Hi, next project: a rack-mounted DC power system for telecom sites. Three-phase mains goes in (380 V with neutral, 220 V per module), -48 V DC comes out, a battery floats on the same output, and the loads are shared out through breakers. Our customers refit base stations and small exchanges. They have 8U free in a standard 19-inch cabinet, 450 mm between the posts, and 420 mm front to back for everything that sticks out. Two fitters lift it in, so 35 kg empty at most. Load and battery cables come from above, mains from the left.

It takes up to six of the 3 kW rectifiers we buy: 106.5 wide, 41.5 high, 276 long plus a 9.5 mm card edge at the back, 2.1 kg, 96% efficient, with their own latch and fans that blow front to rear. The controller has the same outline, and we need a plug-in module for site alarms. Total load is 18 kW at 48 V. Circuits: eight ordinary loads (six of 100 A, two of 63 A), seven priority loads of 63 A, four battery strings of 100 A. Every circuit has its own return cable with an M6 lug, palm up to 20 mm. On a low battery the ordinary loads go first. If the controller dies, the site must stay fed. Mains surges of 20 kA must not kill it.

Modules get swapped live and without tools, and a wrong or upside-down one must do no harm. A single DC breaker must be changeable from the front with the rest live. Front covers come off without tools and stay earthed and attached. With them on, a 12 mm test finger must not touch mains. We'll build 2,000 a year, mid-priced. We're an ordinary equipment builder with cutting, forming, machining, welding, moulding and coating in house or nearby, and the usual suppliers of circuit boards, copper work, castings, cable sets and catalogue parts.

# The design

## What 18 kW asks of the box

- DC current: 18,000 / 48 = 375 A, or 62.5 A per rectifier.
- Mains: 18,000 / 0.96 = 18,750 W, so 18,750 / (3 x 220) = 28 A a phase. One 63 A four-pole breaker takes the input. Each rectifier draws 14 A behind its own 20 A breaker, two on each phase.
- Heat: 750 W. At 15 K rise, 750 / (1.2 x 1,005 x 15) = 0.041 m³/s of air.
- Weight: 30.6 kg empty plus 6 x 2.1 kg is 43.2 kg, or 424 N on the ears.

## Fitting it into 8U

Six rectifiers, the controller and the alarm module need eight bays. Four module widths are 426 mm, and the shelf has 438 mm inside, so two 1U shelves hold all eight. I use modular breakers: 27 mm wide for 100 A, 18 mm up to 63 A. The 19 DC poles then take 432 mm of the 439 mm between the case walls.

| Layout | Result |
|---|---|
| AC and DC breakers on one rail | 252 + 432 = 684 mm; does not fit |
| Three modules a shelf | three shelves and two 3U cases make 9U |
| Modules on edge in one row | 106.5 mm upright takes 3U; 9U again |
| 2U breaker cases | under 89 mm for an 81 mm breaker; no room for wires |
| **3U AC case, two 1U shelves, 3U DC case** | **354.8 mm; chosen** |

AC goes at the bottom, where mains enters through the left wall ahead of the ear. DC goes on top, so its cables leave straight up through an 80 x 424 mm brush slot. The ears sit 36 mm back from the covers.

## Carrying 375 A up the back

I allow 3.5 A/mm² in plain bar.

| Way to gather a shelf's current | Why or why not |
|---|---|
| Backplane copper alone | 125 A wants 36 mm²; four 0.105 mm layers over the full 45 mm give 19 |
| A cable pair from each bay | twelve heavy cables, in the air path |
| **Copper bars on terminals behind each socket** | **16 x 3 mm, 125 / 48 = 2.6 A/mm²; chosen** |

The board therefore carries each module's 62.5 A only as far as two terminals. Two 40 x 4 mm risers take both poles up: 375 / 160 = 2.3 A/mm². At the upper shelf's two bolt slots 26.8 x 4 = 107 mm² is left, so 3.5 A/mm² at most. The slots give 2.4 mm of travel to absorb the stack's tolerance.

In the DC case a 40 x 4 mm negative bar feeds three combs, whose fingers enter the breakers' lower clamps. The comb spines are 30 x 4 mm: 375 / 120 = 3.1 A/mm² even if everything flows to one side. The 0 V bar stands behind the breakers, facing forward, with 19 M6 lug places 22 mm apart. That leaves 2 mm between 20 mm palms.

## Staying fed when the controller dies

Priority loads hang directly on the negative bar. Ordinary loads go through one 400 A contactor, the battery through a shunt and another. Normally open contactors would cut off the ordinary loads and the battery with a lost fuse or controller. I take normally closed ones, which need coil power to disconnect.

## Swapping things live

Bays are 107 x 42.2 mm, which gives a module 0.5 mm of play across and 0.7 mm in height. Its latch drops into a window in the partition; the leftmost bays have a welded keeper instead. A steel finger from the shelf lid stops each rectifier and the controller; the alarm module stops against its guides. The finger reaches down to 26 mm above the shelf's underside, so it also blocks the card of an upside-down module, which would sit near 30 mm. A rib in the rectifier and controller sockets stops the wrong card 8.5 mm short of home. Guides narrow the alarm module's bay so that nothing wider enters. Its site wires end in one plug of 2 x 12 ways, which pulls off by hand; on fixed terminals each wire would have to be released first.

A DC breaker sits on a 10 mm comb finger. With its clamps open and its clip drawn down it lifts 12.2 mm, clears the finger and comes out forward. On bare combs, at up to 58 V, a slipped tool could short the battery and burn the fitter. They therefore carry 0.5 mm of epoxy, and only their bolted ends and the top 8 mm of each finger are bare. The spines lie 5.5 mm above the case's underside, which leaves 0.3 mm under a clip drawn down, before tolerances; at 6 mm the coat would be 0.2 mm in its way. Push-on caps for both finger widths are to come in the box, and one goes on as soon as a breaker is out. A battery cable stays live from its string, with the 0 V bar close behind, so the box also needs a cap for its end, which goes on as soon as the cable leaves its clamp. None of these caps is in the model yet.

Each front cover weighs about half a kilo, which an earth lead should not carry. Two 60 mm cords hold it, tied through lanced bridges in the cover and eyes welded behind the case's front lip, and it turns down like a flap. The earth lead then needs about 140 mm of its 250 mm and stays slack.

## Holding the weight in thin sheet

A 1 mm shelf floor alone, 348 mm deep and spanning 440 mm, would sag about 15 mm under four rectifiers. Two channel bearers across the AC case carry it; at 120 N each they sag about 0.2 mm. The upper shelf can drop only 0.25 mm before it rests on the lower one.

Seven M4 screws a side join cases and shelves to 2 mm ears, and straps tie the tiers at the rear. With the centre of gravity about 140 mm behind the ears, the top rack screws see 424 x 140 / 311 = 191 N together.

The rear panel has 88 slots of 5 x 36 mm, or 158 cm², so the air leaves at about 2.6 m/s on average, and at 3.5 m/s from the lower shelf with its four rectifiers. There are no slots behind the live riser.

## Making 2,000 a year

| Pieces | Material | Process and what it asks |
|---|---|---|
| Cases | galvanised steel 1.5 | turret punch, brake, powder; earth points and threads masked |
| Front and top covers; rear panel | steel 1.5; 1.0 | same |
| Shelf trays and lids | galvanised 1.0 | same, insides left bare |
| Bearers, rail carriers, brackets | galvanised 2.0 and 1.5 | turret, brake; no coat |
| Partitions, 12,000 a year | galvanised 1.0 | progressive die; pilot hole, rounded corners |
| Cord eyes | galvanised 1.0 | turret punch with a forming tool; welded in before the coat |
| Ears; straps | galvanised 2; steel 2 | laser, countersinks in a jig, powder |
| Straight bars | copper 4 | sawn from stock width, drilled, tinned |
| Combs, risers, shelf bars | copper 4 and 3 | laser, brake, tin; inner radius equal to thickness; combs then epoxy powder 0.5, joints and finger tips masked |
| Boards | FR4 | etched and soldered |
| Floor film, labels | polycarbonate, PET | steel-rule die |

Only the partitions have the numbers for a progressive die. Breakers, rails, contactors, shunt, surge units, controller, sockets, alarm plug, cords, finger and cable caps, insulators and fasteners are bought.

## Building from the floor up

1. Weld studs, pad, keepers and cord eyes, coat, then press in the clinch nuts.
2. Fit the AC rail and breakers, then the bearers.
3. Build each shelf: backplane, shelf bars, partitions, lid. Stack both.
4. Build the DC case on the bench and set it on top.
5. Screw on ears and straps.
6. Slide the negative riser in from behind, fit the earth bar, then the return riser; wire up.
7. Close the rear and top, insert controller and alarm module, tie on the front covers' cords and fit the covers.

## Check against the brief

| Target | Verdict |
|---|---|
| 8U, 19 inch, 450 mm between posts | met: 354.8 high, 482.6 over the ears, 446 behind them |
| 420 mm deep | met: 378, with the input toggle at mid-swing |
| 35 kg empty | met: 30.6 |
| 18 kW | plain bars within 3.5 A/mm²; heating to be tested with the combs insulated; overload protection of the ordinary loads' contactor missed, see below |
| Circuits and returns | met: 8 + 7 + 4, with 19 lug places |
| 20 kA surges | not shown: the bought protector is rated for 20 kA, but its let-through voltage, leads included, must be compared with what the rectifiers withstand; to be tested in the wired unit |
| Ordinary loads drop first; fed without controller | met by separate, normally closed contactors, once the controller is set to open the ordinary loads' one first |
| Modules swapped live, without tools | met: rectifiers and controller by their latches; the alarm module by pulling off its plug, wires and all, and undoing two captive thumbscrews |
| Wrong or inverted module | met: stopped before the contacts |
| One DC breaker changed live | not shown: it takes an insulated screwdriver, coated combs and caps for the free finger and a battery cable's end, but the tolerances on the clip's 0.3 mm must be added up and the bare ends made safe, see below |
| Covers | met: four captive thumbscrews each, hanging on two cords, with a looped earth lead that stays slack |
| 12 mm finger | to be tested; the left mains entry leaves a gap of about 11 mm under the input breaker, with only insulated wire behind |
| Mid price | not costed |

Trade-offs I accept, save where something must change before release:

- The shelf bars narrow to 31.5 mm² at their terminal holes, up to 4.0 A/mm² where a second module joins. The brass terminal shares the current there; these spots get thermocouples, and the bars must grow wider if they run too hot.
- With a dead controller nothing protects the battery from deep discharge. This stays open: the buyer must say whether he can allow it, or else the battery's contactor needs a low-voltage relay of its own.
- The ordinary load breakers add up to 726 A against a 400 A contactor, so the site must respect the 18 kW total. Nothing enforces that: rectifiers and battery can feed 375 + 400 = 775 A, a fire risk. The contactor must get an overload cut-out that works without the controller. This need is missed, and the model has no such part. Still to be worked out are its trip current, above the 375 A of full load yet low enough for contactor and copper, its breaking capacity against the batteries, and a place in the full DC case.
- When a breaker comes out, the top 8 mm of its finger is bare at up to 58 V until the cap is on. A slipped tool could still short the battery there, so only the insulated screwdriver may come near. Before release each finger needs a sprung shroud that the breaker pushes down, which the model lacks. A battery cable's end is just as bare between clamp and cap, and must not touch the case or the 0 V bar; the buyer has yet to tell us whether each string can be isolated at the battery first.
- The second bay from the left has 7 outlet slots directly behind it; the others have 12 or 13. Its rectifier's air flow must be checked against the maker's figure, and slots added if it falls short.
- Six rectifiers give 6 x 3 = 18 kW, all of which full load takes, so nothing is left to charge the battery. Whether the 18 kW includes charging is a question for the buyer; if not, the load must come down.
- The DC row is full, with no spare pole.
- The subrack itself can be changed only dead, by two people.

design.py (build123d, millimetres) builds the pieces and their assembly, and ends with product, the parts list, where each made piece names the folder of its shop programs. Its other words: bodies: what moves as one, the first standing still; joins: how the copies of a body hold; joints: a tree, each at 0 in the pose drawn; after: joints that move first; holds_by: the pair that keeps a setting, or hand, or load; flexible: thin and springy; stops: copies that meet at the end of a range; cables: drawn only; order: each copy with the way it comes from, and how far; show: about six seconds of the product at work; stands: false if it is held, hung or bolted down; mounted: what a wall, door or bench holds; comes_out: pulls right out; carries: the load of its use; yearly: how many are made in a year; spec: the ratings, loads, sizes and flows of such a product; tools: tool points with their payload. Part 1 of 3:

FILE: design.py
"""Rack-mount -48 V DC power system: AC case, two 1U module shelves, DC case. The front is at x = 0 and faces +x."""
from itertools import accumulate, count

from build123d import *


# Stack
U = 44.45
HEIGHT = 8 * U - 0.8  # rack 19, 8U: 3U + 1U + 1U + 3U
HALF = 221  # middle to the outside of the walls
REAR = -354
T_THIN, T_CASE, T_EAR, T_BAR, T_BUS = 1, 1.5, 2, 3, 4  # sheets; each is bent at an inner radius of its thickness
NEST = 0.2  # play a side between pieces that nest across the width, for the coat and the bends
NUT_HOLE, NUT_BODY = {3: 4.2, 4: 5.4, 6: 8.7}, {3: (6.3, 1.5), 4: (7.9, 2), 6: (11, 4)}  # clinch nuts behind the screws
HEAD = {3: 5.6, 4: 7.5}  # countersunk heads, undercut for thin sheet
STUD_D, BOARD_HOLE, BOLT_HOLE = 6, 3.2, {4: 4.5, 5: 5.5, 6: 6.6, 8: 9}  # holes for the ear's stud, board screws and bolts
BOLT_WASHER, BOLT_HEAD = {5: (11, 1.2), 6: (14, 1.5), 8: (18, 2)}, {5: (8, 3.5), 6: (10, 4), 8: (13, 5.3)}
STUD_FLANGE = 1  # of a weld stud
CASE_H, SHELF_H = 131, 44.2
DC_Z = HEIGHT - T_CASE - CASE_H
CASE_Z, SHELF_Z = (0, DC_Z), [CASE_H + T_EAR + n * U for n in range(2)]

# Cases; heights from the underside of each
CASE_FRONT = -T_CASE
LOW, HIGH = 8.5, 123.5  # rows of screws
AC_TIE_Z, DC_TOP_Z = 112.5, 122
FLANGE_W, LIP_H, COVER_TAB, COVER_TAB_Z = 14, 14, 16, 119
KNOCKOUT, KNOCKOUT_R, KNOCKOUT_SLOT, KNOCKOUT_WEB = 61, 9, 2, 3
AC_KNOCKOUT, DC_KNOCKOUT = (-119, 83.5), (-122, 48)
TIE_BRIDGE = (15, 3, 2.7)  # length, width, height
AC_BRIDGES = [(-285, 32, 0), (-218, 32, 0), (-151, 32, 0), (-325, 68, 90)]  # x, z, angle
DC_BRIDGES = [(-242, 90, 0), (-177, 90, 0), (-112, 90, 0), (-340, 82, 90), (-264, 58, 90)]
AC_NOTCH_X, AC_NOTCH_Z = -38, (15, 113)  # entry for the mains cable, in the left wall
BRACKET_X, BRACKET_PITCH, BRACKET_SCREW_Z = -227, 20, 10.5
PAD_AT, PAD, PAD_PITCH = (-24.5, 66), (24, 12), 10  # bare pad for a two-hole earth lug
AC_STUD_AT, REAR_STUD_AT = (-140, -44), (-344, 175)  # earth studs on the AC floor and on the three floors above
PANEL_STUD_AT, TOP_STUD_AT, CABLE_STUD_AT, FRONT_STUD_AT = (-26, 60), (-290, -120), (-120, -170), (-19, 190)  # for the leads that bond the panels
BEARER_X, BEARER_W, STIFFENER_H = (-265, -110), 24, 14  # channels that carry the shelf floors
TOP_SPLIT, CABLE_LIP_H = -132, 8
CABLE_SLOT_X, CABLE_SLOT_Y, BRUSH_L = (-104, -24), 212, 412  # over all DC clamps and return lugs
TOP_SCREW_X, TOP_SCREW_Y = (-335, -150, -114, -14), 212.5
STIFFENER_Y = HALF - FLANGE_W - 4
REAR_SCREW_X, REAR_SCREW_Z = -343, (120, 233.5, 344.5)
REAR_TAB_H, REAR_FOOT, FOOT_SCREWS = 11, 15, [(-345, -120), (-345, 120)]
VENT, VENT_PITCH, VENT_COUNT = (5, 36), 8, 51

# Front covers
WINDOW_H, COVER_LIP, COVER_LIP_Z, COVER_PLAY = 46, 9, (16, 116), 0.6
THUMB_Y, THUMB_L, FERRULE_D = 212, 11, 5.5
COVER_STUD_AT = (90, 25)  # earth stud inside each cover
CORD_Y, CORD_Z, CORD_BRIDGE = 150, (9.5, 38), (18, 3, 3.5)  # cords that carry a cover: heights of the eye behind the case's lip and of the cover's bridge
CORD_EYE, EYE_HUMP = (27, 7), (11, 7, 2)
LABEL, LABEL_Y, LABEL_PITCH, LABEL_Z, T_LABEL = (62, 25), -137, 70.5, 20.5, 0.2

# Ears and straps
RACK_HALF, RACK_HOLE_Y, RACK_SLOT = 482.6 / 2, 465.1 / 2, (8.5, 6.8)  # rack 19, IEC 60297
RACK_HOLE_Z = [n * U + z - 0.4 for n, z in ((0, 22.23), (3, 6.35), (5, 6.35), (7, 22.23))]
EAR_FRONT, EAR_REAR, EAR_SCREW_X = -36, -67, -60.5
SHELF_SCREW_Z = (8, 35.5)
STRAP_SCREW_Z = [AC_TIE_Z, *[z + SHELF_SCREW_Z[1] for z in SHELF_Z], DC_Z + LOW]
EAR_SCREW_Z = [LOW, SHELF_Z[0] + SHELF_SCREW_Z[0], *STRAP_SCREW_Z, DC_Z + DC_TOP_Z]
STRAP_X, STRAP_W, STRAP_PITCH, STRAP_END = -261, 30, 16, 8
STRAP_SCREW_X = (STRAP_X - STRAP_PITCH / 2, STRAP_X + STRAP_PITCH / 2)
WASHER_T, TOOTHED_T, LUG_T, LUG_L, LUG_D = 1.6, 0.7, 2, 20.5, 6.8
EAR_STUD_Z, EARTH_LABEL, EARTH_LABEL_Z = 115, (11, 11), 128.5

# Shelves; heights from the underside of each
SHELF_FRONT = -6
MODULE_W, MODULE_H, MODULE_L = 106.5, 41.5, 276  # the maker's rectifier and controller, without the card edge
BAY_W, RIB_H = MODULE_W + 0.5, 0.5
BAY_PITCH = BAY_W + T_THIN + RIB_H
BAY_Y = [(i - 1.5) * BAY_PITCH for i in range(4)]
BAY_H, BAY_END = SHELF_H - 2 * T_THIN, SHELF_FRONT - MODULE_L
PARTITION_Y = [i * BAY_PITCH + RIB_H / 2 for i in (-1, 0, 1)]
PARTITION_X, TAB_X, TAB_W, TAB_EYE = (-280, -9), (-262, -142, -22), 10, 6
RIB_X, RIB_L, RIB_W = -111, 190, 3
PILOT_X, PILOT_D = -273, 4
LATCH_X, LATCH_Z, LATCH_WINDOW = -38, 6, (12, 4)
LAP_Z, LID_SCREW_X = 16.5, -13.5
LID_VENT_X, LID_VENT = [-330 + 11 * i for i in range(5)], (6, 14)
SIDE_GUIDE_X, SIDE_GUIDE, GUIDE_H = (-235, -140, -35), (20, 6), 2.5
RAMP_AT, RAMP = (-9.5, 33), (5, 12)  # leads a module past the lid's nut and the keeper
KEEPER, KEEPER_Z = (18, 12), 8.5  # catches the latch in the leftmost bay
STOP_W, STOP_Z, LID_OPEN_Y = 30, 26, 195  # a finger at the end of each bay; behind it the lid is open
RISER_Y, RISER_X, RISER_NOTCH = 25, -339, (-323, 52)
GROMMET_X, GROMMET_Y, GROMMET_D = -340, 120, 20

# Backplanes and modules
STANDOFF_H, STANDOFF_D = 6, 4.2
BACKPLANE_X, BACKPLANE_W, T_BACKPLANE = (-329, -284), 428, 2
BACKPLANE_HOLES = [(-290, y) for y in (-208, -BAY_PITCH, 0, BAY_PITCH, 208)] + [(-322, y) for y in (-BAY_PITCH, BAY_PITCH)]
BOARD_TOP = STANDOFF_H + T_BACKPLANE
SOCKET_X, SOCKET_L, SOCKET_H, SOCKET_FLOAT = BAY_END - 1, 16, 12, 0.6  # behind the stop
POWER_CARD_W, SIGNAL_CARD_W, CARD_L, CARD_Z, T_BOARD = 62, 36, 9.5, 13.8, 1.6
POWER_KEY, CONTROLLER_KEY = (0, 3), (-7.6, 1)  # place and width of the rib that lets only its own card into a socket
MAINS_X, MAINS_Y = SOCKET_X - 8, (-27, -20, -13)  # live, neutral and earth contacts, from the middle of a bay
TERMINAL, SHELF_BAR_W, JOINT_PITCH = 10, 16, 20
POSTS = {"negative": (-305, 30, 16), "return": (-321, -3, 8)}  # terminals behind each socket: x, y from the bay's middle, height
POLE_Y = {"negative": -RISER_Y, "return": RISER_Y}
JOINT_Z = {pole: BOARD_TOP + h + T_BAR + 14 for pole, (_, _, h) in POSTS.items()}  # where a shelf bar meets its riser
LINK_X, LINK_Y = -322, (198, 140)  # bus headers of the lower and upper backplane
GUIDE_Y, GUIDE_TAB_X, MODULE_SCREW_Y = 40, (-250, -30), 47.5
INTERFACE_W, INTERFACE_FRONT = 68, -8
INTERFACE_HOLES = [(x, y) for x in (-34, -150, -266) for y in (-28, 28)]
INTERFACE_Z = CARD_Z - T_BOARD / 2
PORT_W, PORT_H, PORT_X = 46, 16, (-24, -5)
LATCH_TRAVEL, LATCH_REACH = 2, 1.5
DISPLAY_Y, DISPLAY_Z, DISPLAY = 14, 27, (38, 15)

# Breakers: DIN 43880 outline on an EN 60715 rail, 35 x 7.5
RAIL_X, RAIL_Z, RAIL_H = -58.5, 66, 7.5
RAIL_SCREW_Y = (-175, 0, 175)
CARRIER_SCREW_X, CARRIER_PITCH = -75, 59
POLE, WIDE = 18, 27
BREAKER_H, SHOULDER, NOSE, NOSE_H = 81, 44.5, 64.5, 45
PIVOT, THROW = (61.5, -9), 70
CLAMP_X = 20.5  # cage clamps, from the rail's face
FINGER_W, FINGER_GRIP = {POLE: 8, WIDE: 14}, 10
CLIP_W, CLIP_TRAVEL, LIFT = 8, 13.2, 12.2  # with its clip drawn down, a DC breaker lifts off its finger
DC_POLES = [WIDE] * 2 + [POLE] * 2 + [WIDE] * 8 + [POLE] * 7
ROW = sum(DC_POLES)
DC_Y = [end - w / 2 - ROW / 2 for end, w in zip(accumulate(DC_POLES), DC_POLES)]
LOAD, BATTERY, PRIORITY = range(8), range(8, 12), range(12, 19)  # the poles on each comb
INPUT_Y, SURGE_Y = 2 * POLE - ROW / 2, 6 * POLE - ROW / 2
FEED_Y = [ROW / 2 - (5.5 - i) * POLE for i in range(6)]
BLANK_Y, BLANK_W = POLE, ROW - 14 * POLE
EARTH_BLOCK_Y, NEUTRAL_BLOCK_Y, BLOCK_WAYS = -35, 45, 7

# DC bus; heights from the underside of the DC case
RECTIFIER_W, BUS_VOLTS = 3000, 48  # all six bays filled give 375 A
BUS_W, SPINE_W, COMB_Z, INSULATOR_H, BOLT_TRAVEL = 40, 30, 5.5, 30, 2.4  # a drawn clip clears the combs' 0.5 mm coat
BAR_Z = T_CASE + INSULATOR_H
LAP = BAR_Z + T_BUS  # what lies on another bar is at this height
CONTACTOR_SPAN, CONTACTOR_H, SHUNT_SPAN, SHUNT_H = 90, 62, 90, 14
TAIL_X, JOINT_X = -88, -115
BUS_X = JOINT_X - CONTACTOR_SPAN
LOAD_Y, BATTERY_Y, PRIORITY_Y = -117, 36, 182
DISCONNECT_Y, SHUNT_Y = BATTERY_Y + SHUNT_SPAN, BATTERY_Y + SHUNT_SPAN / 2
BUS_Y = (LOAD_Y, -RISER_Y, DISCONNECT_Y, PRIORITY_Y)
JOINTS = [(BUS_X, y) for y in BUS_Y] + [(JOINT_X, y) for y in (LOAD_Y, BATTERY_Y, DISCONNECT_Y)]
COMBS = {"Load": (LOAD, (JOINT_X, LOAD_Y, BAR_Z)), "Battery": (BATTERY, (JOINT_X, BATTERY_Y, LAP)), "Priority": (PRIORITY, (BUS_X, PRIORITY_Y, LAP))}
SHUNT_TAPS, BUS_TAP_Y, FUSE_X, FUSE_H, T_TAG = [(10, -17), (10, 17), (-10, -17)], 70, 11, 28, 0.8
CARRIER_BACK = RAIL_X - RAIL_H - T_CASE
RETURN_X, RETURN_L, RETURN_Y = CARRIER_BACK - INSULATOR_H, 413, 170  # the 0 V bar stands behind the breakers and faces the front
RETURN_Z, LUG_Z, LUG_PITCH = 93, 115, 22  # its own bolts, and a return for each pole
BRACKET_H, BRACKET_W, EARTH_BAR_W, EARTH_BAR_Y, EARTH_TAP_Y = 64, 34, 20, 193, (-160, -130, -100, 160)  # the bar that earths the 0 V pole
EARTH_BAR_TOP = BRACKET_H + T_BUS
FILM_X, FILM_W, FILM_HOLE, T_FILM = (-230, -29), 430, 30, 0.5
SIGNAL_AT, SIGNAL_BOARD, SIGNAL_PITCH = (-285, 130), (70, 140), (60, 130)
SIGNAL_HOLES = [(i * SIGNAL_PITCH[0] / 2, j * SIGNAL_PITCH[1] / 2) for i in (-1, 1) for j in (-1, 1)]
SIGNAL_HEADER_X, SIGNAL_TERMINAL_X, SIGNAL_TERMINAL_Y, SENSE_Y, SURGE_HEADER_Y = -28, 28, -34, 28, 45
ARRESTER_AT, ARRESTER_PITCH = (-275, -110), 60

SUB = Mode.SUBTRACT
UP, DOWN = (Align.CENTER, Align.CENTER, Align.MIN), (Align.CENTER, Align.CENTER, Align.MAX)
WALL = Plane.XZ.offset(HALF)  # outside of the left wall
INSIDE = HALF - T_CASE
TRAY_Y = HALF - T_THIN - NEST  # outside of a shelf tray


# Features that the pieces share. Forms stand on a plane in the sheet's outer face.
def block(x, y, z, mode=Mode.ADD):
    with Locations((min(x), min(y), min(z))):
        Box(*[abs(b - a) for a, b in (x, y, z)], align=Align.MIN, mode=mode)


def pm(size, about=0):
    return about - size, about + size


def row(count, pitch=POLE, about=0):
    return [about + (i - (count - 1) / 2) * pitch for i in range(count)]


def fold(plane, line, t, span):
    """Folded sheet: its middle line on the plane, over a span along the plane's normal."""
    with BuildSketch(plane.offset(min(span))) as section:
        with BuildLine():
            FilletPolyline(*line, radius=1.5 * t)
        trace(line_width=t)
    extrude(section.sketch, amount=abs(span[1] - span[0]), dir=plane.z_dir)


def holes(face, points, d, t):
    with Locations(face), Locations(*points):
        Cylinder(d / 2, t, align=DOWN, mode=SUB)


def windows(face, points, size, t):
    with Locations(face), Locations(*points):
        Box(*size, t, align=DOWN, mode=SUB)


def slots(face, points, thread, t):
    """Bolt holes with travel along the face's x."""
    with BuildSketch(face) as cut, Locations(*points):
        SlotCenterToCenter(BOLT_TRAVEL, BOLT_HOLE[thread])
    extrude(cut.sketch, amount=t, dir=-face.z_dir, mode=SUB)


def nut_holes(face, points, thread, t):
    holes(face, points, NUT_HOLE[thread], t)


def sunk_hole(thread, t):
    return round(max(thread + 0.5, HEAD[thread] - 1.4 * t), 1)


def countersinks(face, points, thread, t):
    d = sunk_hole(thread, t)
    holes(face, points, d, t)
    with Locations(face), Locations(*points):
        Cone(d / 2, HEAD[thread] / 2, (HEAD[thread] - d) / 2, align=DOWN, mode=SUB)


def bridges(face, places, size, t):
    length, width, height = size
    for x, y, angle in places:
        frame = Plane(face.location * Pos(x, y) * Rot(Z=angle) * Rot(X=-90))
        for lift, mode in ((t, Mode.ADD), (0, SUB)):
            with BuildSketch(frame) as hump, Locations((0, lift)):
                Trapezoid(length, height, 45, align=(Align.CENTER, Align.MIN))
            extrude(hump.sketch, amount=width / 2, both=True, mode=mode)


def ramp(face, at, size, height, t):
    """A louvre that rises toward -x."""
    length, width = size
    for lift, mode in ((t, Mode.ADD), (0, SUB)):
        with Locations(face.location * Pos(*at, -lift) * Rot(X=-90)):
            Wedge(length, height, width, 0, height, 0, width - height, align=(Align.CENTER, Align.MIN, Align.CENTER), mode=mode)


def knockouts(face, points, t):
    with BuildSketch(face) as ring, Locations(*points):
        RectangleRounded(KNOCKOUT, KNOCKOUT, KNOCKOUT_R)
        RectangleRounded(*[KNOCKOUT - 2 * KNOCKOUT_SLOT] * 2, KNOCKOUT_R - KNOCKOUT_SLOT, mode=SUB)
        Rectangle(KNOCKOUT + 1, KNOCKOUT_WEB, mode=SUB)
        Rectangle(KNOCKOUT_WEB, KNOCKOUT + 1, mode=SUB)
    extrude(ring.sketch, amount=t, dir=-face.z_dir, mode=SUB)


def riser_notch(t):
    block((REAR, RISER_NOTCH[0]), pm(RISER_NOTCH[1]), (0, t), SUB)


def top(z):
    return Plane.XY.offset(z)


def under(z):
    """Underside of a level sheet; its y runs toward -y."""
    return Plane((0, 0, z), (1, 0, 0), (0, 0, -1))


# Cases
def tie_screws(inner_z, outer_z):
    """Where ear and strap meet a case: both at the edge toward the shelves, the ear also at the far edge."""
    return [(EAR_SCREW_X, outer_z)] + [(x, inner_z) for x in (EAR_SCREW_X, *STRAP_SCREW_X)]


AC_TIES, DC_TIES = tie_screws(AC_TIE_Z, LOW), tie_screws(LOW, DC_TOP_Z)
PAD_HOLES = [(x, PAD_AT[1]) for x in pm(PAD_PITCH / 2, PAD_AT[0])]


def case_half(knockout, cable_ties, ties, top_x, rear_z):
    """Left half of a case: floor, wall, top flange, and the lip and tab that take the cover's screws."""
    t, y = T_CASE, T_CASE / 2 - HALF
    front = CASE_FRONT - t / 2
    fold(Plane.YZ, [(0, t / 2), (y, t / 2), (y, CASE_H - t / 2), (FLANGE_W - HALF, CASE_H - t / 2)], t, (REAR, CASE_FRONT - 3 * t))
    fold(Plane.XZ, [(front - 5 * t, t / 2), (front, t / 2), (front, LIP_H)], t, (0, HALF - 3 * t))
    fold(Plane.XY, [(front - 5 * t, y), (front, y), (front, COVER_TAB - HALF)], t, (COVER_TAB_Z, CASE_H - 2 * t))
    nut_holes(Plane.YZ.offset(CASE_FRONT), [(-THUMB_Y, LOW), (-THUMB_Y, HIGH)], 3, t)
    nut_holes(WALL, ties, 4, t)
    nut_holes(top(CASE_H), [(x, -TOP_SCREW_Y) for x in top_x], 3, t)
    countersinks(WALL, [(CARRIER_SCREW_X, z) for z in pm(CARRIER_PITCH / 2, RAIL_Z)], 4, t)
    countersinks(WALL, [(REAR_SCREW_X, z) for z in rear_z], 3, t)
    knockouts(WALL, [knockout], t)
    bridges(WALL, cable_ties, TIE_BRIDGE, t)


def make_ac_case():
    with BuildPart() as case:
        case_half(AC_KNOCKOUT, AC_BRIDGES, AC_TIES, BEARER_X, REAR_SCREW_Z[:1])
        mirror(about=Plane.XZ)
        block((AC_NOTCH_X, 0), (-HALF, -INSIDE), AC_NOTCH_Z, SUB)
        countersinks(under(0), FOOT_SCREWS, 3, T_CASE)
    return case.part


def make_dc_case():
    bracket_x = pm(BRACKET_PITCH / 2, BRACKET_X)
    with BuildPart() as case:
        case_half(DC_KNOCKOUT, DC_BRIDGES, DC_TIES, TOP_SCREW_X, [z - DC_Z for z in REAR_SCREW_Z[1:]])
        countersinks(WALL, [(x, BRACKET_SCREW_Z) for x in bracket_x], 4, T_CASE)
        holes(WALL, [(x, DC_TOP_Z) for x in STRAP_SCREW_X + bracket_x], 4, T_CASE)  # spare, for a tier above
        block(pm(14, RAIL_X + CLAMP_X), (-CABLE_SLOT_Y, 0), (CASE_H - T_CASE, CASE_H), SUB)  # passes the outer poles' cables
        mirror(about=Plane.XZ)
        nut_holes(WALL, PAD_HOLES, 4, T_CASE)
        holes(top(T_CASE), FLOOR_STANDOFFS, STANDOFF_D, T_CASE)
        holes(top(T_CASE), [(GROMMET_X, GROMMET_Y)], GROMMET_D, T_CASE)
        riser_notch(T_CASE)
    return case.part


def make_top_cover():
    t, x = T_CASE, TOP_SPLIT - T_CASE / 2
    with BuildPart() as cover:
        block((REAR - T_THIN, x - 1.5 * t), pm(HALF), (0, t))
        fold(Plane.XZ, [(x - 5 * t, t / 2), (x, t / 2), (x, -STIFFENER_H)], t, pm(STIFFENER_Y))
        countersinks(top(t), [(x, y) for x in TOP_SCREW_X[:2] for y in pm(TOP_SCREW_Y)], 3, t)
    return cover.part


def channel(x0, x1, t, half, depth):
    """A web over the cases' top flanges, with two stiffeners that hang between them."""
    block((x0 + 1.5 * t, x1 - 1.5 * t), pm(half), (0, t))
    fold(Plane.XZ, [(x0, -depth), (x0, t / 2), (x1, t / 2), (x1, -depth)], t, pm(STIFFENER_Y))


def make_cable_cover():
    with BuildPart() as cover:
        channel(TOP_SPLIT + T_CASE, CASE_FRONT - T_CASE, T_CASE, HALF, CABLE_LIP_H)
        countersinks(top(T_CASE), [(x, y) for x in TOP_SCREW_X[2:] for y in pm(TOP_SCREW_Y)], 3, T_CASE)
        block(CABLE_SLOT_X, pm(CABLE_SLOT_Y), (0, T_CASE), SUB)
    return cover.part

def make_bearer():
    with BuildPart() as bearer:
        channel(*pm(BEARER_W / 2), T_EAR, INSIDE, STIFFENER_H)
        countersinks(top(T_EAR), [(0, y) for y in pm(TOP_SCREW_Y)], 3, T_EAR)
    return bearer.part


def make_rear_panel():
    t, x, y = T_THIN, REAR - T_THIN / 2, T_THIN / 2 + NEST - INSIDE
    vents = [y for y in row(VENT_COUNT, VENT_PITCH) if abs(y + RISER_Y) > BUS_W / 2 + VENT_PITCH]  # none behind the live riser
    with BuildPart() as panel:
        fold(Plane.XZ, [(REAR + REAR_FOOT, T_CASE + t / 2), (x, T_CASE + t / 2), (x, DC_Z + CASE_H)], t, (0, INSIDE - 3 * t))
        for z in REAR_SCREW_Z:
            fold(Plane.XY, [(x, 8 - INSIDE), (x, y), (REAR_SCREW_X + REAR_TAB_H / 2, y)], t, pm(REAR_TAB_H / 2, z))
        nut_holes(Plane.XZ.offset(INSIDE - NEST), [(REAR_SCREW_X, z) for z in REAR_SCREW_Z], 3, t)
        mirror(about=Plane.XZ)
        nut_holes(under(T_CASE), FOOT_SCREWS, 3, t)
        windows(Plane.YZ.offset(REAR), [(y, z + SHELF_H / 2) for y in vents for z in SHELF_Z], VENT, t)
    return panel.part

def make_front_cover():
    t, y = T_CASE, HALF + COVER_PLAY + T_CASE / 2
    with BuildPart() as cover:
        block((-t, 0), pm(y - 2.5 * t), (0, CASE_H))
        fold(Plane.XY, [(-COVER_LIP, -y), (-t / 2, -y), (-t / 2, y), (-COVER_LIP, y)], t, COVER_LIP_Z)
        windows(Plane.YZ, [(0, RAIL_Z)], (ROW + 1, WINDOW_H), t)
        bridges(Plane.YZ, [(cord_y, CORD_Z[1], 0) for cord_y in pm(CORD_Y)], CORD_BRIDGE, t)
        holes(Plane.YZ, [(y, z) for y in pm(THUMB_Y) for z in (LOW, HIGH)], FERRULE_D, t)
    return cover.part


def make_rail_carrier():
    t, x, y = T_CASE, CARRIER_BACK + T_CASE / 2, INSIDE - NEST - T_CASE / 2
    with BuildPart() as carrier:
        fold(Plane.XY, [(CARRIER_SCREW_X - 8, -y), (x, -y), (x, 0)], t, pm(CARRIER_PITCH / 2 + 6.5))
        block((REAR, 0), (-INSIDE, 3 * t - INSIDE), pm(LIFT + 5), SUB)  # passes the earth pad's nuts
        nut_holes(Plane.XZ.offset(INSIDE - NEST), [(CARRIER_SCREW_X, z) for z in pm(CARRIER_PITCH / 2)], 4, t)
        mirror(about=Plane.XZ)
        nut_holes(Plane.YZ.offset(RAIL_X - RAIL_H), [(y, 0) for y in RAIL_SCREW_Y], 4, t)
    return carrier.part


def make_ear(side):
    t, x, y = T_EAR, EAR_FRONT - T_EAR / 2, side * (HALF + T_EAR / 2)
    face = Plane.YZ.offset(EAR_FRONT)
    with BuildPart() as ear:
        fold(Plane.XY, [(EAR_REAR, y), (x, y), (x, side * RACK_HALF)], t, (0, HEIGHT))
        fillet(ear.edges().filter_by(Axis.X).group_by(Axis.Y)[0 if side < 0 else -1], 2)
        with BuildSketch(face), Locations(*[(side * RACK_HOLE_Y, z) for z in RACK_HOLE_Z]):
            SlotOverall(*RACK_SLOT)
        extrude(amount=-t, mode=SUB)
        leg = Plane((0, side * (HALF + t), 0), (1, 0, 0), (0, side, 0))
        countersinks(leg, [(EAR_SCREW_X, -side * z) for z in EAR_SCREW_Z], 4, t)
        if side < 0:
            holes(face, [(-RACK_HOLE_Y, EAR_STUD_Z)], STUD_D, t)
    return ear.part


def make_strap():
    z0, z1 = STRAP_SCREW_Z[0] - STRAP_END, STRAP_SCREW_Z[-1] + STRAP_END
    with BuildPart() as strap:
        with BuildSketch(Plane.XZ), Locations((0, (z0 + z1) / 2)):
            RectangleRounded(STRAP_W, z1 - z0, 1.5)
        extrude(amount=T_EAR)
        countersinks(Plane.XZ.offset(T_EAR), [(x, z) for x in pm(STRAP_PITCH / 2) for z in STRAP_SCREW_Z], 4, T_EAR)
    return strap.part


def make_earth_pad():
    with BuildPart() as pad:
        with BuildSketch():
            RectangleRounded(*PAD, 1)
        extrude(amount=T_CASE)
        holes(top(T_CASE), [(x, 0) for x in pm(PAD_PITCH / 2)], BOLT_HOLE[4], T_CASE)
    return pad.part


def make_cord_eye():
    """Welded behind a case's front lip; the cord passes under its hump."""
    with BuildPart() as eye:
        with BuildSketch():
            RectangleRounded(*CORD_EYE, 0.5)
        extrude(amount=T_THIN)
        bridges(under(0), [(0, 0, 0)], EYE_HUMP, T_THIN)
    return eye.part


def make_label(size):
    with BuildPart() as label:
        with BuildSketch():
            RectangleRounded(*size, 1)
        extrude(amount=T_LABEL)
    return label.part


# Shelves
def shelf_openings(face):
    """What floor and roof share: slots for the tabs, of which the front ones locate."""
    for xs, ys in ((TAB_X, PARTITION_Y), (GUIDE_TAB_X, pm(GUIDE_Y + T_THIN / 2, BAY_Y[3]))):
        for x in xs:
            windows(face, [(x, y) for y in ys], (TAB_W + (0.2 if x == max(xs) else 1), T_THIN + 0.2), T_THIN)


SHELF_SCREWS = [(EAR_SCREW_X, z) for z in SHELF_SCREW_Z] + [(x, SHELF_SCREW_Z[1]) for x in STRAP_SCREW_X]


def make_shelf_tray():
    t, y = T_THIN, T_THIN / 2 - TRAY_Y
    side = Plane.XZ.offset(TRAY_Y)
    with BuildPart() as tray:
        fold(Plane.YZ, [(0, t / 2), (y, t / 2), (y, SHELF_H - 2 * t)], t, (REAR, SHELF_FRONT))
        nut_holes(side, SHELF_SCREWS, 4, t)
        nut_holes(side, [(LID_SCREW_X, SHELF_H / 2)], 3, t)
        bridges(side, [(x, SHELF_H / 2, 0) for x in SIDE_GUIDE_X], (*SIDE_GUIDE, GUIDE_H), t)
        ramp(side, RAMP_AT, RAMP, GUIDE_H, t)
        mirror(about=Plane.XZ)
        shelf_openings(top(t))
        windows(top(t), [(TAB_X[-1], y) for y in PARTITION_Y], (TAB_EYE, TAB_EYE), t)
        riser_notch(t)
        holes(top(t), [(GROMMET_X, y) for y in pm(GROMMET_Y)], GROMMET_D, t)
        holes(top(t), BACKPLANE_HOLES, STANDOFF_D, t)
    return tray.part


def make_shelf_lid():
    t, y, z = T_THIN, T_THIN / 2 - HALF, SHELF_H - T_THIN / 2
    with BuildPart() as lid:
        fold(Plane.YZ, [(0, z), (y, z), (y, t)], t, (REAR, SHELF_FRONT))
        for x in ((STRAP_X + STRAP_W / 2 - T_EAR, EAR_REAR), (EAR_FRONT - 2 * T_EAR, SHELF_FRONT)):  # full depth only under strap and ear
            block(x, (-HALF, t - HALF), (0, LAP_Z), SUB)
        for x in LID_VENT_X:
            block(pm(LID_VENT[0] / 2, x), (-HALF, LID_VENT[1] - HALF), (SHELF_H - 3 * t, SHELF_H), SUB)
        block((REAR, BAY_END + 3 * t), (-LID_OPEN_Y, 0), (0, SHELF_H), SUB)
        for bay in BAY_Y[:2]:  # stops the module, and the card of one that is upside down
            fold(Plane.XZ, [(BAY_END + 3 * t, z), (BAY_END - t / 2, z), (BAY_END - t / 2, STOP_Z)], t, pm(STOP_W / 2, -bay))
        holes(WALL, SHELF_SCREWS, NUT_HOLE[4], t)
        countersinks(WALL, [(LID_SCREW_X, SHELF_H / 2)], 3, t)
        mirror(about=Plane.XZ)
        shelf_openings(top(SHELF_H))
    return lid.part


def make_partition():
    """Lies flat as it is stamped: y is the depth of the shelf, x its height about the middle."""
    with BuildPart() as partition:
        with BuildSketch() as blank:
            with Locations((0, sum(PARTITION_X) / 2)):
                Rectangle(BAY_H, PARTITION_X[1] - PARTITION_X[0])
            with Locations(*[(0, x) for x in TAB_X]):
                Rectangle(SHELF_H, TAB_W)
            fillet([v for v in blank.vertices() if v.Y in PARTITION_X or abs(v.X) > BAY_H / 2 + 0.1], 0.5)
            with Locations((SHELF_H / 2 - LATCH_Z, LATCH_X)):
                RectangleRounded(*LATCH_WINDOW[::-1], 0.5, mode=SUB)
            with Locations((0, PILOT_X)):
                Circle(PILOT_D / 2, mode=SUB)
        extrude(amount=T_THIN)
        for z, mode in ((T_THIN, Mode.ADD), (0, SUB)):  # stiffening rib
            with BuildSketch(top(z)), Locations((0, RIB_X)):
                RectangleRounded(RIB_W + 2 * RIB_H, RIB_L + 2 * RIB_H, 1 + RIB_H)
            extrude(amount=RIB_H, taper=45, mode=mode)
    return partition.part


def make_keeper():
    with BuildPart() as keeper:
        with BuildSketch():
            RectangleRounded(*KEEPER, 0.5)
        extrude(amount=GUIDE_H)
    return keeper.part


def make_module_guide():
    t, x = T_THIN, SHELF_FRONT - 1.5 * T_THIN
    with BuildPart() as guide:
        block((GUIDE_TAB_X[0] - 15, x - 2.5 * t), (0, t), pm(BAY_H / 2))
        for tab in GUIDE_TAB_X:
            block(pm(TAB_W / 2, tab), (0, t), pm(SHELF_H / 2))
        fold(Plane.XY, [(x - 5, t / 2), (x, t / 2), (x, MODULE_W / 2 - GUIDE_Y)], t, pm(10))
        nut_holes(Plane.YZ.offset(x + t / 2), [(MODULE_SCREW_Y - GUIDE_Y, 0)], 3, t)
    return guide.part


def make_interface_tray():
    t, x, y, z = T_THIN, SHELF_FRONT - T_THIN / 2, GUIDE_Y - 0.4 - T_THIN / 2, T_THIN + MODULE_H
    face = Plane.YZ.offset(SHELF_FRONT)
    with BuildPart() as tray:
        fold(Plane.YZ, [(-y, z), (-y, 1.5 * t), (y, 1.5 * t), (y, z)], t, (BAY_END + 4, x - 4))
        fold(Plane.XZ, [(x - 6, 1.5 * t), (x, 1.5 * t), (x, z)], t, pm(y - 3))
        block(pm(t / 2, x), pm(MODULE_W / 2), (4 * t, z))
        windows(face, [(0, INTERFACE_Z + T_BOARD + PORT_H / 2)], (PORT_W + 1, PORT_H + 1), t)
        holes(face, [(y, SHELF_H / 2) for y in pm(MODULE_SCREW_Y)], FERRULE_D, t)
        holes(top(2 * t), INTERFACE_HOLES, STANDOFF_D, t)
    return tray.part


# Boards
def make_backplane():
    with BuildPart() as board:
        block(BACKPLANE_X, pm(BACKPLANE_W / 2), (0, T_BACKPLANE))
        holes(top(T_BACKPLANE), BACKPLANE_HOLES, BOARD_HOLE, T_BACKPLANE)
    return board.part


def make_interface_board():
    with BuildPart() as board:
        block((BAY_END + 1, INTERFACE_FRONT), pm(INTERFACE_W / 2), (0, T_BOARD))
        block((BAY_END - CARD_L, BAY_END + 1), pm(SIGNAL_CARD_W / 2), (0, T_BOARD))
        fillet([e for e in board.edges().filter_by(Axis.Z) if abs(e.center().X - BAY_END - 1) < 0.1], 1)
        holes(top(T_BOARD), INTERFACE_HOLES, BOARD_HOLE, T_BOARD)
    return board.part


def make_signal_board():
    with BuildPart() as board:
        Box(*SIGNAL_BOARD, T_BOARD, align=UP)
        holes(top(T_BOARD), SIGNAL_HOLES, BOARD_HOLE, T_BOARD)
    return board.part


# DC bus
def make_comb(poles, tail):
    """The spine lies low, clear of the rail clips. Fingers rise into the breakers' lower clamps; the tail steps up to its bolt."""
    t, x, z, (bolt_x, bolt_y, bolt_z) = T_BUS, RAIL_X + CLAMP_X, COMB_Z + T_BUS / 2, tail
    spine = (x - 2.5 * t - SPINE_W, x - 2.5 * t)
    fingers = [pm(FINGER_W[DC_POLES[i]] / 2, DC_Y[i]) for i in poles]
    with BuildPart() as comb:
        block(spine, (fingers[0][0], fingers[-1][1]), (COMB_Z, COMB_Z + t))
        fold(Plane.XZ, [(spine[0], z), (TAIL_X, z), (TAIL_X, bolt_z + t / 2), (bolt_x - BUS_W / 2, bolt_z + t / 2)], t, pm(BUS_W / 2, -bolt_y))
        for y0, y1 in fingers:
            fold(Plane.XZ, [(spine[1], z), (x, z), (x, RAIL_Z - BREAKER_H / 2 + FINGER_GRIP)], t, (-y0, -y1))
        holes(top(bolt_z + t), [(bolt_x, bolt_y)], BOLT_HOLE[8], t)
    return comb.part


def make_negative_busbar():
    with BuildPart() as bar:
        block(pm(BUS_W / 2), (BUS_Y[0] - BUS_W / 2, BUS_Y[-1] + BUS_W / 2), (0, T_BUS))
        holes(top(T_BUS), [(0, y) for y in BUS_Y], BOLT_HOLE[8], T_BUS)
        holes(top(T_BUS), [(0, BUS_TAP_Y)], 4, T_BUS)
    return bar.part


LUG_Y, RETURN_JOINT_Y = row(len(DC_POLES), LUG_PITCH), pm(JOINT_PITCH / 2, RISER_Y)


def make_return_busbar():
    """Lies flat as it is drilled: +x is its upper edge."""
    x = (LUG_Z - RETURN_Z) / 2
    with BuildPart() as bar:
        Box(BUS_W, RETURN_L, T_BUS, align=UP)
        nut_holes(top(T_BUS), [(x, y) for y in LUG_Y] + [(-x, y) for y in RETURN_JOINT_Y], 6, T_BUS)
        holes(top(T_BUS), [(-x, y) for y in pm(RETURN_Y)], BOLT_HOLE[8], T_BUS)
    return bar.part


def make_earth_bar():
    with BuildPart() as bar:
        Box(EARTH_BAR_W, 2 * EARTH_BAR_Y + EARTH_BAR_W, T_BUS, align=UP)
        holes(top(T_BUS), [(0, y) for y in pm(EARTH_BAR_Y)], BOLT_HOLE[6], T_BUS)
        holes(top(T_BUS), [(0, y) for y in EARTH_TAP_Y], 4, T_BUS)
        nut_holes(top(T_BUS), [(0, RISER_Y)], 6, T_BUS)
    return bar.part


def make_shelf_bar(pole, bays):
    """Gathers one pole of a shelf's rectifiers; its tab stands against the riser."""
    t, (x, post_y, height), tab_y = T_BAR, POSTS[pole], POLE_Y[pole]
    z, tab_x, posts = BOARD_TOP + height, RISER_X + (T_BUS + t) / 2, [y + post_y for y in BAY_Y[:bays]]
    with BuildPart() as bar:
        block(pm(SHELF_BAR_W / 2, x), (posts[0] - SHELF_BAR_W / 2, max(posts[-1] + SHELF_BAR_W / 2, tab_y + BUS_W / 2)), (z, z + t))
        fold(Plane.XZ, [(x - SHELF_BAR_W / 2, z + t / 2), (tab_x, z + t / 2), (tab_x, JOINT_Z[pole] + 9)], t, pm(BUS_W / 2, -tab_y))
        holes(top(z + t), [(x, y) for y in posts], BOLT_HOLE[5], t)
        nut_holes(Plane.YZ.offset(tab_x + t / 2), [(y, JOINT_Z[pole]) for y in pm(JOINT_PITCH / 2, tab_y)], 6, t)
    return bar.part


def riser(pole, *line):
    """Runs up behind both shelves, then along the line."""
    joints = [z + JOINT_Z[pole] for z in SHELF_Z]
    fold(Plane.XZ, [(RISER_X, joints[0] - 11), *line], T_BUS, pm(BUS_W / 2))
    riser_slots(RISER_X, joints)


def riser_slots(x, heights):
    slots(Plane((x + T_BUS / 2, 0, 0), (0, 0, 1), (1, 0, 0)), [(z, y) for z in heights for y in pm(JOINT_PITCH / 2)], 6, T_BUS)


def make_negative_riser():
    z = DC_Z + LAP + T_BUS / 2
    with BuildPart() as bar:
        riser("negative", (RISER_X, z), (BUS_X + BUS_W / 2, z))
        slots(top(z + T_BUS / 2), [(BUS_X, 0)], 8, T_BUS)
    return bar.part


def make_return_riser():
    x, z = RETURN_X - 1.5 * T_BUS, DC_Z + EARTH_BAR_TOP + T_BUS / 2
    with BuildPart() as bar:
        riser("return", (RISER_X, z), (x, z), (x, DC_Z + RETURN_Z + 11))
        slots(top(z + T_BUS / 2), [(BRACKET_X, 0)], 6, T_BUS)
        riser_slots(x, [DC_Z + RETURN_Z])
    return bar.part


def make_bar_bracket():
    t, y, z = T_CASE, T_CASE / 2 - INSIDE, BRACKET_H - T_CASE / 2
    with BuildPart() as bracket:
        fold(Plane.YZ, [(y, 4), (y, z), (12 - EARTH_BAR_Y, z)], t, pm(BRACKET_W / 2))
        nut_holes(Plane.XZ.offset(INSIDE), [(x, BRACKET_SCREW_Z) for x in pm(BRACKET_PITCH / 2)], 4, t)
        nut_holes(top(BRACKET_H), [(0, -EARTH_BAR_Y)], 6, t)
    return bracket.part


def make_film():
    with BuildPart() as film:
        with BuildSketch(), Locations((sum(FILM_X) / 2, 0)):
            RectangleRounded(FILM_X[1] - FILM_X[0], FILM_W, 3)
        extrude(amount=T_FILM)
        holes(top(T_FILM), JOINTS, FILM_HOLE, T_FILM)
    return film.part


# Bought units
def make_rail():
    with BuildPart() as rail:  # EN 60715 TH35-7.5
        with BuildSketch(Plane.XZ):
            with BuildLine():
                FilletPolyline((-0.5, -17.5), (-0.5, -13), (0.5 - RAIL_H, -13), (0.5 - RAIL_H, 13), (-0.5, 13), (-0.5, 17.5), radius=1.3)
            trace(line_width=1)
        extrude(amount=ROW / 2, both=True)
        with BuildSketch(Plane.YZ), GridLocations(25, 0, 15, 1):
            SlotOverall(18, 5.2)
        extrude(amount=-RAIL_H, mode=SUB)
    return rail.part


def rail_foot(width, depth, height):
    """A body on the rail's face, with a hook behind the upper flange and a sprung clip behind the lower."""
    block((-5.5, depth), pm(width / 2 - 0.1), pm(height / 2))
    block((-1, 0), pm(width), pm(17.5), SUB)
    block((-5.5, 0), pm(width), pm(16.8), SUB)

def modular_body(poles, pitch):
    width, ys = poles * pitch, row(poles, pitch)
    rail_foot(width, SHOULDER, BREAKER_H)
    block((SHOULDER, NOSE), pm(width / 2 - 0.1), pm(NOSE_H / 2))
    holes(Plane.YZ.offset(SHOULDER), [(y, z) for y in ys for z in pm(31.5)], 7, 6)  # clamp screws
    for face in (top(BREAKER_H / 2), under(-BREAKER_H / 2)):
        windows(face, [(CLAMP_X, y) for y in ys], (8, FINGER_W[pitch] + 2), 4)
        windows(face, [(CLAMP_X, y) for y in ys], (T_BUS, FINGER_W[pitch] + 2), FINGER_GRIP + 4)
    holes(Plane.XZ.offset(width / 2 - 0.1), [(x, z) for x, h in ((60, 19), (36, 24)) for z in pm(h)], 3, 0.6)  # case rivets
    for y in ys[1:]:
        windows(Plane.YZ.offset(NOSE), [(y - pitch / 2, 0)], (0.5, NOSE_H), 0.5)


def make_breaker(poles, pitch, lifts_off=False):
    with BuildPart() as body:
        modular_body(poles, pitch)
        if lifts_off:  # room to rise past the rail, and the channel of the clip
            block((-5.5, 0), pm(pitch), (-17.5 - CLIP_TRAVEL, 0), SUB)
            block((-4.1, 0), pm(CLIP_W / 2 + 0.1), (-BREAKER_H / 2, 0), SUB)
        for y in row(poles, pitch):
            with BuildSketch(Plane.XZ.offset(-y)), Locations(PIVOT):
                Circle(8.5)
            extrude(amount=pitch / 2 - 1, both=True)
            with BuildSketch(Plane.XZ.offset(-y)), Locations(PIVOT):  # the slot's ends stop the toggle
                Circle(6.1)
                Polygon((0, 0), *[Vector(12, 0).rotate(Axis.Z, a) for a in pm(THROW / 2)], align=None)
                for angle in pm(THROW / 2):
                    Rectangle(12, 4, angle, align=(Align.MIN, Align.CENTER))
            extrude(amount=4.1, both=True, mode=SUB)
    return body.part


def make_rail_clip():
    with BuildPart() as clip:
        block((-4, -0.1), pm(CLIP_W / 2), (-BREAKER_H / 2 - 2, -16.8))
        block((-1, 0), pm(CLIP_W), (-17.5, 0), SUB)
        windows(Plane.YZ, [(0, -BREAKER_H / 2)], (CLIP_W - 3, 2), 4)  # for a screwdriver
    return clip.part


def make_toggle(poles, pitch):
    reach, grip = (14, 2.8) if poles == 1 else (16, 4)
    with BuildPart() as toggle:
        with BuildSketch(Plane.XZ), Locations((reach, 0)):
            Circle(grip)
        extrude(amount=poles * pitch / 2 - 1.5, both=True)
        for y in row(poles, pitch):
            with BuildSketch(Plane.XZ.offset(-y)):
                Circle(6)
                Rectangle(reach, 4, align=(Align.MIN, Align.CENTER))
            extrude(amount=4, both=True)
        holes(Plane.XZ.offset(poles * pitch / 2), [(reach, 0)], 2.4, poles * pitch)  # for the pin that links poles
    return toggle.part


def make_surge_protector():
    with BuildPart() as body:
        modular_body(4, POLE)
        windows(Plane.YZ.offset(NOSE), [(y, -17) for y in row(4)], (10, 3.5), 0.8)  # wear flags
        windows(Plane.YZ.offset(NOSE), [(y, 3) for y in row(4)], (12, 31), 0.3)
    return body.part


def make_rail_block(ways):
    with BuildPart() as body:
        rail_foot(9 * ways, 36, 44)
        for face in (top(22), under(-22)):
            holes(face, [(CLAMP_X, y) for y in row(ways, 9)], 6.5, 12)
        holes(Plane.YZ.offset(36), [(y, z) for y in row(ways, 9) for z in pm(14)], 5.5, 4)
    return body.part

def make_blank():
    with BuildPart() as strip:
        block((0, 3), pm(BLANK_W / 2 - 0.2), pm(WINDOW_H / 2 + 2.5))
        block((0, 2), pm(BLANK_W / 2), pm(WINDOW_H / 2 - 1), SUB)  # hollow back: the face bows to let the barbs pass
        for s in (-1, 1):  # barbed legs
            edge = s * WINDOW_H / 2
            with BuildSketch(Plane.XZ):
                Polygon((0, edge), (-T_CASE, edge), (-T_CASE - 0.5, edge + 0.5 * s), (-8, edge - 0.4 * s), (-8, edge - s), (0, edge - s), align=None)
            extrude(amount=BLANK_W / 2 - 0.2, both=True)
    return strip.part


def make_brush():
    """Its holder is stuck under the cover and guards the slot's edge; the bristles reach the slot's middle."""
    with BuildPart() as brush:
        block((-8, 0), pm(BRUSH_L / 2), (-1.5, 0))
        block((0, 4), pm(BRUSH_L / 2), (-3.5, T_CASE))
        block((4, (CABLE_SLOT_X[1] - CABLE_SLOT_X[0]) / 2 - 0.2), pm(BRUSH_L / 2), (-1.5, 0))
    return brush.part


def make_contactor():
    with BuildPart() as contactor:
        with BuildSketch():
            RectangleRounded(46, 60, 6)
        extrude(amount=CONTACTOR_H - 4)
        block(pm(CONTACTOR_SPAN / 2 + 18), pm(BUS_W / 2), (0, T_BUS))
        holes(top(T_BUS), [(x, 0) for x in pm(CONTACTOR_SPAN / 2)], BOLT_HOLE[8], T_BUS)
        with Locations(*[(0, y) for y in pm(10)]):  # coil terminals
            Cylinder(3, CONTACTOR_H, align=UP)
    return contactor.part


def make_shunt():
    with BuildPart() as shunt:
        block(pm(BUS_W / 2), pm(SHUNT_SPAN / 2 + 18), (0, T_BUS))
        block(pm(BUS_W / 2), pm(23), (0, SHUNT_H))
        block(pm(BUS_W / 2), pm(11), (T_BUS, SHUNT_H), SUB)
        holes(top(T_BUS), [(0, y) for y in pm(SHUNT_SPAN / 2)], BOLT_HOLE[8], T_BUS)
        holes(top(SHUNT_H), SHUNT_TAPS, 4, 8)
    return shunt.part


def make_tap_fuse():
    with BuildPart() as holder:
        Cylinder(4, T_TAG, align=UP)
        block((0, FUSE_X), pm(2.5), (0, T_TAG))
        with Locations((FUSE_X, 0)):
            Cylinder(5, FUSE_H, align=UP)
        holes(top(T_TAG), [(0, 0)], 4.3, T_TAG)
    return holder.part


def make_arrester():
    with BuildPart() as arrester:
        Box(44, 46, 30, align=UP)
        Box(14, ARRESTER_PITCH + 10, T_BOARD, align=UP)
        holes(top(T_BOARD), [(0, y) for y in pm(ARRESTER_PITCH / 2)], 3.4, T_BOARD)
        holes(top(30), [(14, y) for y in pm(10)], 5, 8)
    return arrester.part


def make_insulator():
    with BuildPart() as insulator:
        with BuildSketch():
            RegularPolygon(12.5, 6, major_radius=False)
        extrude(amount=INSULATOR_H)
        for face in (top(INSULATOR_H), under(0)):
            holes(face, [(0, 0)], 8, 13)
            holes(face, [(0, 0)], 10, 1.2)
    return insulator.part


def make_socket(card, key=None):
    mouth, slot = Plane.YZ.shift_origin((0, 0, CARD_Z - BOARD_TOP)), (card + 2 * SOCKET_FLOAT, T_BOARD + 2 * SOCKET_FLOAT)
    with BuildPart() as socket:
        block((-SOCKET_L, 0), pm(card / 2 + 4), (0, SOCKET_H))
        windows(mouth, [(0, 0)], slot, CARD_L + 1)
        with BuildSketch(mouth):  # funnel
            Rectangle(slot[0] + 4, slot[1] + 4)
        extrude(amount=2, dir=(-1, 0, 0), taper=45, mode=SUB)
        with BuildSketch(Plane.XZ), Locations(*[(-CARD_L / 2, z) for z in pm(slot[1] / 2, CARD_Z - BOARD_TOP)]):  # sprung contacts, which follow the card
            Circle(SOCKET_FLOAT)
        extrude(amount=card / 2, both=True)
        if key:
            block((-SOCKET_L, 0), pm(key[1] / 2, key[0]), (0, SOCKET_H))
        if card == POWER_CARD_W:  # shrouded crimp contacts
            holes(top(SOCKET_H), [(MAINS_X - SOCKET_X, y) for y in MAINS_Y], 3.5, 3)
    return socket.part


def make_power_terminal(pole):
    height = POSTS[pole][2]
    with BuildPart() as terminal:
        Box(TERMINAL, TERMINAL, height, align=UP)
        holes(top(height), [(0, 0)], 5, 8)
    return terminal.part


def make_port():
    with BuildPart() as port:
        block(PORT_X, pm(PORT_W / 2), (0, PORT_H))
        block((PORT_X[1] - 12, PORT_X[1]), pm(PORT_W / 2 - 1.5), (1.5, PORT_H - 1.5), SUB)
        block((PORT_X[1] - 7.2, PORT_X[1] - 4.8), pm(10.2), (1, PORT_H - 1), SUB)  # catches the plug's ridges
    return port.part


def make_alarm_plug():
    """Stands in the port's frame and pulls off forward with all its wires."""
    x = PORT_X[1]
    with BuildPart() as plug:
        block((x - 11, x), pm(PORT_W / 2 - 1.7), (1.7, PORT_H - 1.7))
        block((x - 7, x - 5), pm(10), (1.2, PORT_H - 1.2))  # ridges
        block((x, x + 13), pm(PORT_W / 2), (0, PORT_H))
        windows(Plane.YZ.offset(x + 13), [(y, z) for y in row(12, 3.5) for z in pm(4, PORT_H / 2)], (2.4, 3.5), 9)
    return plug.part


def make_controller():
    left, z = -MODULE_W / 2, LATCH_Z - T_THIN
    with BuildPart() as body:
        block((-MODULE_L, 0), pm(MODULE_W / 2), (0, MODULE_H))
        chamfer(body.faces().sort_by(Axis.X)[0].edges(), 1)
        block((-MODULE_L - CARD_L, -MODULE_L), pm(SIGNAL_CARD_W / 2), pm(T_BOARD / 2, CARD_Z - T_THIN))
        block((-MODULE_L - CARD_L, -MODULE_L), pm(CONTROLLER_KEY[1] / 2 + SOCKET_FLOAT, CONTROLLER_KEY[0]), (0, MODULE_H), SUB)
        block((-42, 0), (left + 1, left + 3 + LATCH_TRAVEL), pm(1.6, z), SUB)  # the latch's channel
        block(pm(5.6, LATCH_X - SHELF_FRONT), (left, left + 1), pm(1.6, z), SUB)
        block((0, 10), (-20, -15), (7, 37))  # handle
        block((0, 6), (-20, -15), (11, 33), SUB)
        windows(Plane.YZ, [(DISPLAY_Y, DISPLAY_Z)], DISPLAY, 1)
        windows(Plane.YZ, [(-32, z) for z in (14, 29)], (11.9, 8.5), 13)  # network ports
        holes(Plane.YZ, [(44, h) for h in row(3, 6, DISPLAY_Z)], 3, 0.8)  # status lamps
        with Locations(Plane.YZ), Locations(*[(y, 11) for y in row(4, 11, DISPLAY_Y)]):  # keys
            Cylinder(3, 1.2, align=UP)
    return body.part


def make_controller_latch():
    left, x, z = -MODULE_W / 2, LATCH_X - SHELF_FRONT, LATCH_Z - T_THIN
    with BuildPart() as latch:
        with BuildSketch(top(z)):
            Polygon((1, left + 3), (x - 5.5, left + 3), (x - 5.5, left + 0.5), (x + 1, left - LATCH_REACH), (x + 5.5, left - LATCH_REACH), (x + 5.5, left + 1), (1, left + 1), align=None)
        extrude(amount=1.5, both=True)
        block((0.2, 7), (left + 1, left + 8), (2, MODULE_H - 2))
    return latch.part


def make_display():
    with BuildPart() as display:
        block((-1, -0.2), pm(DISPLAY[0] / 2, DISPLAY_Y), pm(DISPLAY[1] / 2, DISPLAY_Z))
    return display.part


# Fasteners; z = 0 is the face of the work
def cross_recess(z, span, depth):
    for size in ((span, span / 5), (span / 5, span)):
        windows(top(z), [(0, 0)], size, depth)


def make_flat_screw(d, length):
    head_h = (HEAD[d] - d) / 2 - 0.4
    with BuildPart() as screw:
        Cylinder(d / 2, length, align=DOWN)
        Cone(HEAD[d] / 2 - head_h, HEAD[d] / 2, head_h, align=DOWN)
        cross_recess(0, d, 0.8)
    return screw.part


def make_pan_screw(d, head, head_h):
    with BuildPart() as screw:
        Cylinder(head / 2, head_h, align=UP)
        fillet(screw.edges().sort_by(Axis.Z)[-1], head_h / 2)
        Cylinder(d / 2, 6, align=DOWN)
        cross_recess(head_h, d, 1.4)
    return screw.part


def make_bolt(d, length):
    """On its captive conical washer pressed flat."""
    (washer, t), (flats, head_h) = BOLT_WASHER[d], BOLT_HEAD[d]
    with BuildPart() as bolt:
        Cylinder(washer / 2, t, align=UP)
        with BuildSketch(top(t)):
            RegularPolygon(flats / 2, 6, major_radius=False)
        extrude(amount=head_h)
        Cylinder(d / 2, length - t, align=DOWN)
    return bolt.part


def make_clinch_nut(thread):
    with BuildPart() as nut:
        Cylinder(NUT_BODY[thread][0] / 2, NUT_BODY[thread][1], align=UP)
        Cylinder(NUT_HOLE[thread] / 2, 0.9, align=DOWN)
        Hole(thread / 2)
    return nut.part


def make_weld_stud(d, length):
    with BuildPart() as stud:
        Cylinder(d / 2 + 0.75, STUD_FLANGE, align=UP)
        Cylinder(d / 2, length, align=UP)
    return stud.part


def make_nut():
    with BuildPart() as nut:
        with BuildSketch():
            RegularPolygon(5, 6, major_radius=False)
            Circle(3, mode=SUB)
        extrude(amount=5.2)
    return nut.part


def make_toothed_washer():
    with BuildPart() as washer:
        with BuildSketch():
            Circle(5.5)
            Circle(3.2, mode=SUB)
            with PolarLocations(5.5, 10):
                Rectangle(2, 1, mode=SUB)
        extrude(amount=TOOTHED_T)
    return washer.part


def make_tube(outer, bore, length):
    with BuildPart() as tube:
        Cylinder(outer / 2, length, align=UP)
        if bore:
            Hole(bore / 2)
    return tube.part


def make_ferrule():
    with BuildPart() as ferrule:
        Cylinder(4, 5, align=UP)
        Cylinder(FERRULE_D / 2, T_THIN, align=DOWN)
        Hole(1.8)
    return ferrule.part
